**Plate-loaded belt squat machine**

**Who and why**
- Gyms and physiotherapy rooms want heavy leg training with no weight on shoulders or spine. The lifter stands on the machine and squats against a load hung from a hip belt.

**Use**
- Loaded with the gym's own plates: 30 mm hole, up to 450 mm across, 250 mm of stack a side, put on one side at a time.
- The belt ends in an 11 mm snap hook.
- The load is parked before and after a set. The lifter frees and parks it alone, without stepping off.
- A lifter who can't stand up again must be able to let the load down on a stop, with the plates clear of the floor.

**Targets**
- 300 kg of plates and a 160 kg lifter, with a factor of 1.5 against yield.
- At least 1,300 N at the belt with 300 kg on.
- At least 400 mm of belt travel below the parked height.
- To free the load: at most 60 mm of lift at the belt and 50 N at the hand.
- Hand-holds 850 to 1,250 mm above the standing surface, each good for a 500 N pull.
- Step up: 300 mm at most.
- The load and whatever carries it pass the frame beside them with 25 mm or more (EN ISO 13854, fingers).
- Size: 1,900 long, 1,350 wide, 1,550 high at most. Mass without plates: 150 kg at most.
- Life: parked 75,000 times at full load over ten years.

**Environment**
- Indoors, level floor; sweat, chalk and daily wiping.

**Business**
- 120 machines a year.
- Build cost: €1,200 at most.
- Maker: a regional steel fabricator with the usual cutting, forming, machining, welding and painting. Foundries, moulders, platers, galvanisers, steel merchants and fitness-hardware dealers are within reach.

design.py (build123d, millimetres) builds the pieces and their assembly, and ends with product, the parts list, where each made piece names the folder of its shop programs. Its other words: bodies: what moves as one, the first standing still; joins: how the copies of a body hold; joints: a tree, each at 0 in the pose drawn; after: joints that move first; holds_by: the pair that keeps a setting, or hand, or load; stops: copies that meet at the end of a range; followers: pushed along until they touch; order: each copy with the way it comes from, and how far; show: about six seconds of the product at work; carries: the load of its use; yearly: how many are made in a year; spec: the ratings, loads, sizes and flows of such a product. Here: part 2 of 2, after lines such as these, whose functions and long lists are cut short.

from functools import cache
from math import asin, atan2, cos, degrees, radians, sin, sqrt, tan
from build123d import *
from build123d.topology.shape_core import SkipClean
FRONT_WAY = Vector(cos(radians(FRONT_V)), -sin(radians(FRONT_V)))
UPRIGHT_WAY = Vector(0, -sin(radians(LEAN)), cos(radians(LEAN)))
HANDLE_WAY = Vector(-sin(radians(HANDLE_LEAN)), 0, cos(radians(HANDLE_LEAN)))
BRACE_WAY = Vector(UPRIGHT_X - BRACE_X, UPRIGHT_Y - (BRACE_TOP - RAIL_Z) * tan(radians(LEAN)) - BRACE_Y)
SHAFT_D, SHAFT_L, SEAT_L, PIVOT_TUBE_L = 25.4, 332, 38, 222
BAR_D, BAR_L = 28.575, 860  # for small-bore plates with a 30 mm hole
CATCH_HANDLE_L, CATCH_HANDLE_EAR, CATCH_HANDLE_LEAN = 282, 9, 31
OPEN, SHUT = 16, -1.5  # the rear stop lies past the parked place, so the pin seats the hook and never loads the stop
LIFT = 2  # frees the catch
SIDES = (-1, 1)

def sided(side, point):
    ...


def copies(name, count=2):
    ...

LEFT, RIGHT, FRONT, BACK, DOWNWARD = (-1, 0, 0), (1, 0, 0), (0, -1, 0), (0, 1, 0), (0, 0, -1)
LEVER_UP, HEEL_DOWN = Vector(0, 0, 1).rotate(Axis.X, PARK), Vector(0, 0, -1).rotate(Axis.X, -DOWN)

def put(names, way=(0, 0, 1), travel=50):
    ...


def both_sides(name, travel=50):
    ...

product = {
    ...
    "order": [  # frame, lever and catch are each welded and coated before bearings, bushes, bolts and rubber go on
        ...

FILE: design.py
        {"group": "crossbar", "steps": [put(["Crossbar-1"]), put(copies("Lug"), BACK), put(copies("Stop bar"), RIGHT, 80), put(["Gusset-1"])]},
        put(["@crossbar"], UPRIGHT_WAY, 120),
        put(copies("Handle")),
        *[put([brace], sided(s, -BRACE_WAY.normalized())) for s, brace in zip(SIDES, ("Left brace-1", "Right brace-1"))],

        {"group": "lever", "steps": [
            put(["Pivot tube-1"]), *both_sides("Pivot disc"), put(["Pivot shaft-1"], RIGHT, SHAFT_L),
            put(copies("Lever tube"), FRONT), put(copies("Nose tube"), FRONT), put(["Belt plate-1"], FRONT, 120),
            put(copies("Bar post")), put(["Bar sleeve-1"]), *both_sides("Plate stop"),
            {"group": "striker", "steps": [put(["Striker pin-1"]), *both_sides("Striker post"), put(copies("Striker cap"))]},
            put(["@striker"]),
            *[put([f"Bearing {part}-{k}" for part in ("housing", "outer ring", "inner ring")], way) for k, way in ((1, LEFT), (2, RIGHT))]]},
        {"put": ["@lever"], "path": [[0, 0, 40], [0, 1500, 0]]},
        *[step for k, inward, outward in ((0, RIGHT, LEFT), (2, LEFT, RIGHT)) for step in (
            put(copies("Bearing washer", 8)[k:k + 2], outward), put(copies("Bearing bolt", 4)[k:k + 2], outward, 95),
            put(copies("Bearing washer", 8)[k + 4:k + 6], inward, 25), put(copies("Bearing nut", 4)[k:k + 2], inward, 25))],
        {"group": "catch", "steps": [put(["Catch arm-1"]), put(copies("Arm sleeve"), FRONT), put(["Hub-1"], FRONT), put(["Catch handle-1"]), *both_sides("Bush")]},
        put(["@catch"], travel=400),
        put(["Shoulder screw-1"], RIGHT, 80), put(["Catch washer-3"], LEFT, 20), put(["Catch nut-3"], LEFT, 20),
        *[put([f"Plunger-{k}", f"Plunger ball-{k}"], way, 30) for k, way in ((1, LEFT), (2, RIGHT))], *both_sides("Plunger nut", 20),
        {"group": "hook", "steps": [put(["Hook web-1"]), *both_sides("Hook")]},
        put(["@hook"], DOWNWARD, 250), put(copies("Hook screw"), BACK, 75), put(copies("Catch washer"), FRONT, 30), put(copies("Catch nut"), FRONT, 30),
        put(["Buffer plate-1", "Buffer-1"], HEEL_DOWN), put(copies("Buffer screw"), HEEL_DOWN),
        put(["Weight bar-1"], RIGHT, BAR_L), put(copies("Set screw"), LEVER_UP, 30),
        *both_sides("Stop ring", BAR_L / 2),
        put(copies("Foot", 6)[:1], sided(-1, FRONT_WAY), 70), put(copies("Foot", 6)[1:2], FRONT_WAY, 70),
        put(copies("Foot", 6)[2::2], LEFT, 70), put(copies("Foot", 6)[3::2], RIGHT, 70),
        *[put([grip], way, 130) for grip, way in zip(copies("Grip", 3), (sided(-1, HANDLE_WAY), HANDLE_WAY, Vector(0, 0, 1).rotate(Axis.X, CATCH_HANDLE_LEAN)))],
        put(["Left mat-1", "Right mat-1"], travel=20),
    ],
    "show": [
        {"move": {"lever": LIFT}, "seconds": 0.6},
        {"move": {"catch": OPEN}, "seconds": 0.6},
        {"move": {"lever": -22}, "seconds": 1.8},
        {"move": {"lever": 4}, "seconds": 1.8},
        {"move": {"catch": 0}, "seconds": 0.6},
        {"move": {"lever": 0}, "seconds": 0.6},
    ],
    "carries": [{"on": ["Weight bar-1"], "newtons": 2950}, {"on": ["Left mat-1", "Right mat-1"], "newtons": 3800}],  # 300 kg of plates; a 160 kg lifter with the belt's pull
    "spec": {"size": [1195, 1715, 1370], "grams": 130000,
             "loads": [{"on": "Handle-1", "newtons": 500, "way": FRONT}, {"joint": "catch", "newtons": 400}]},  # a hand's full force
}
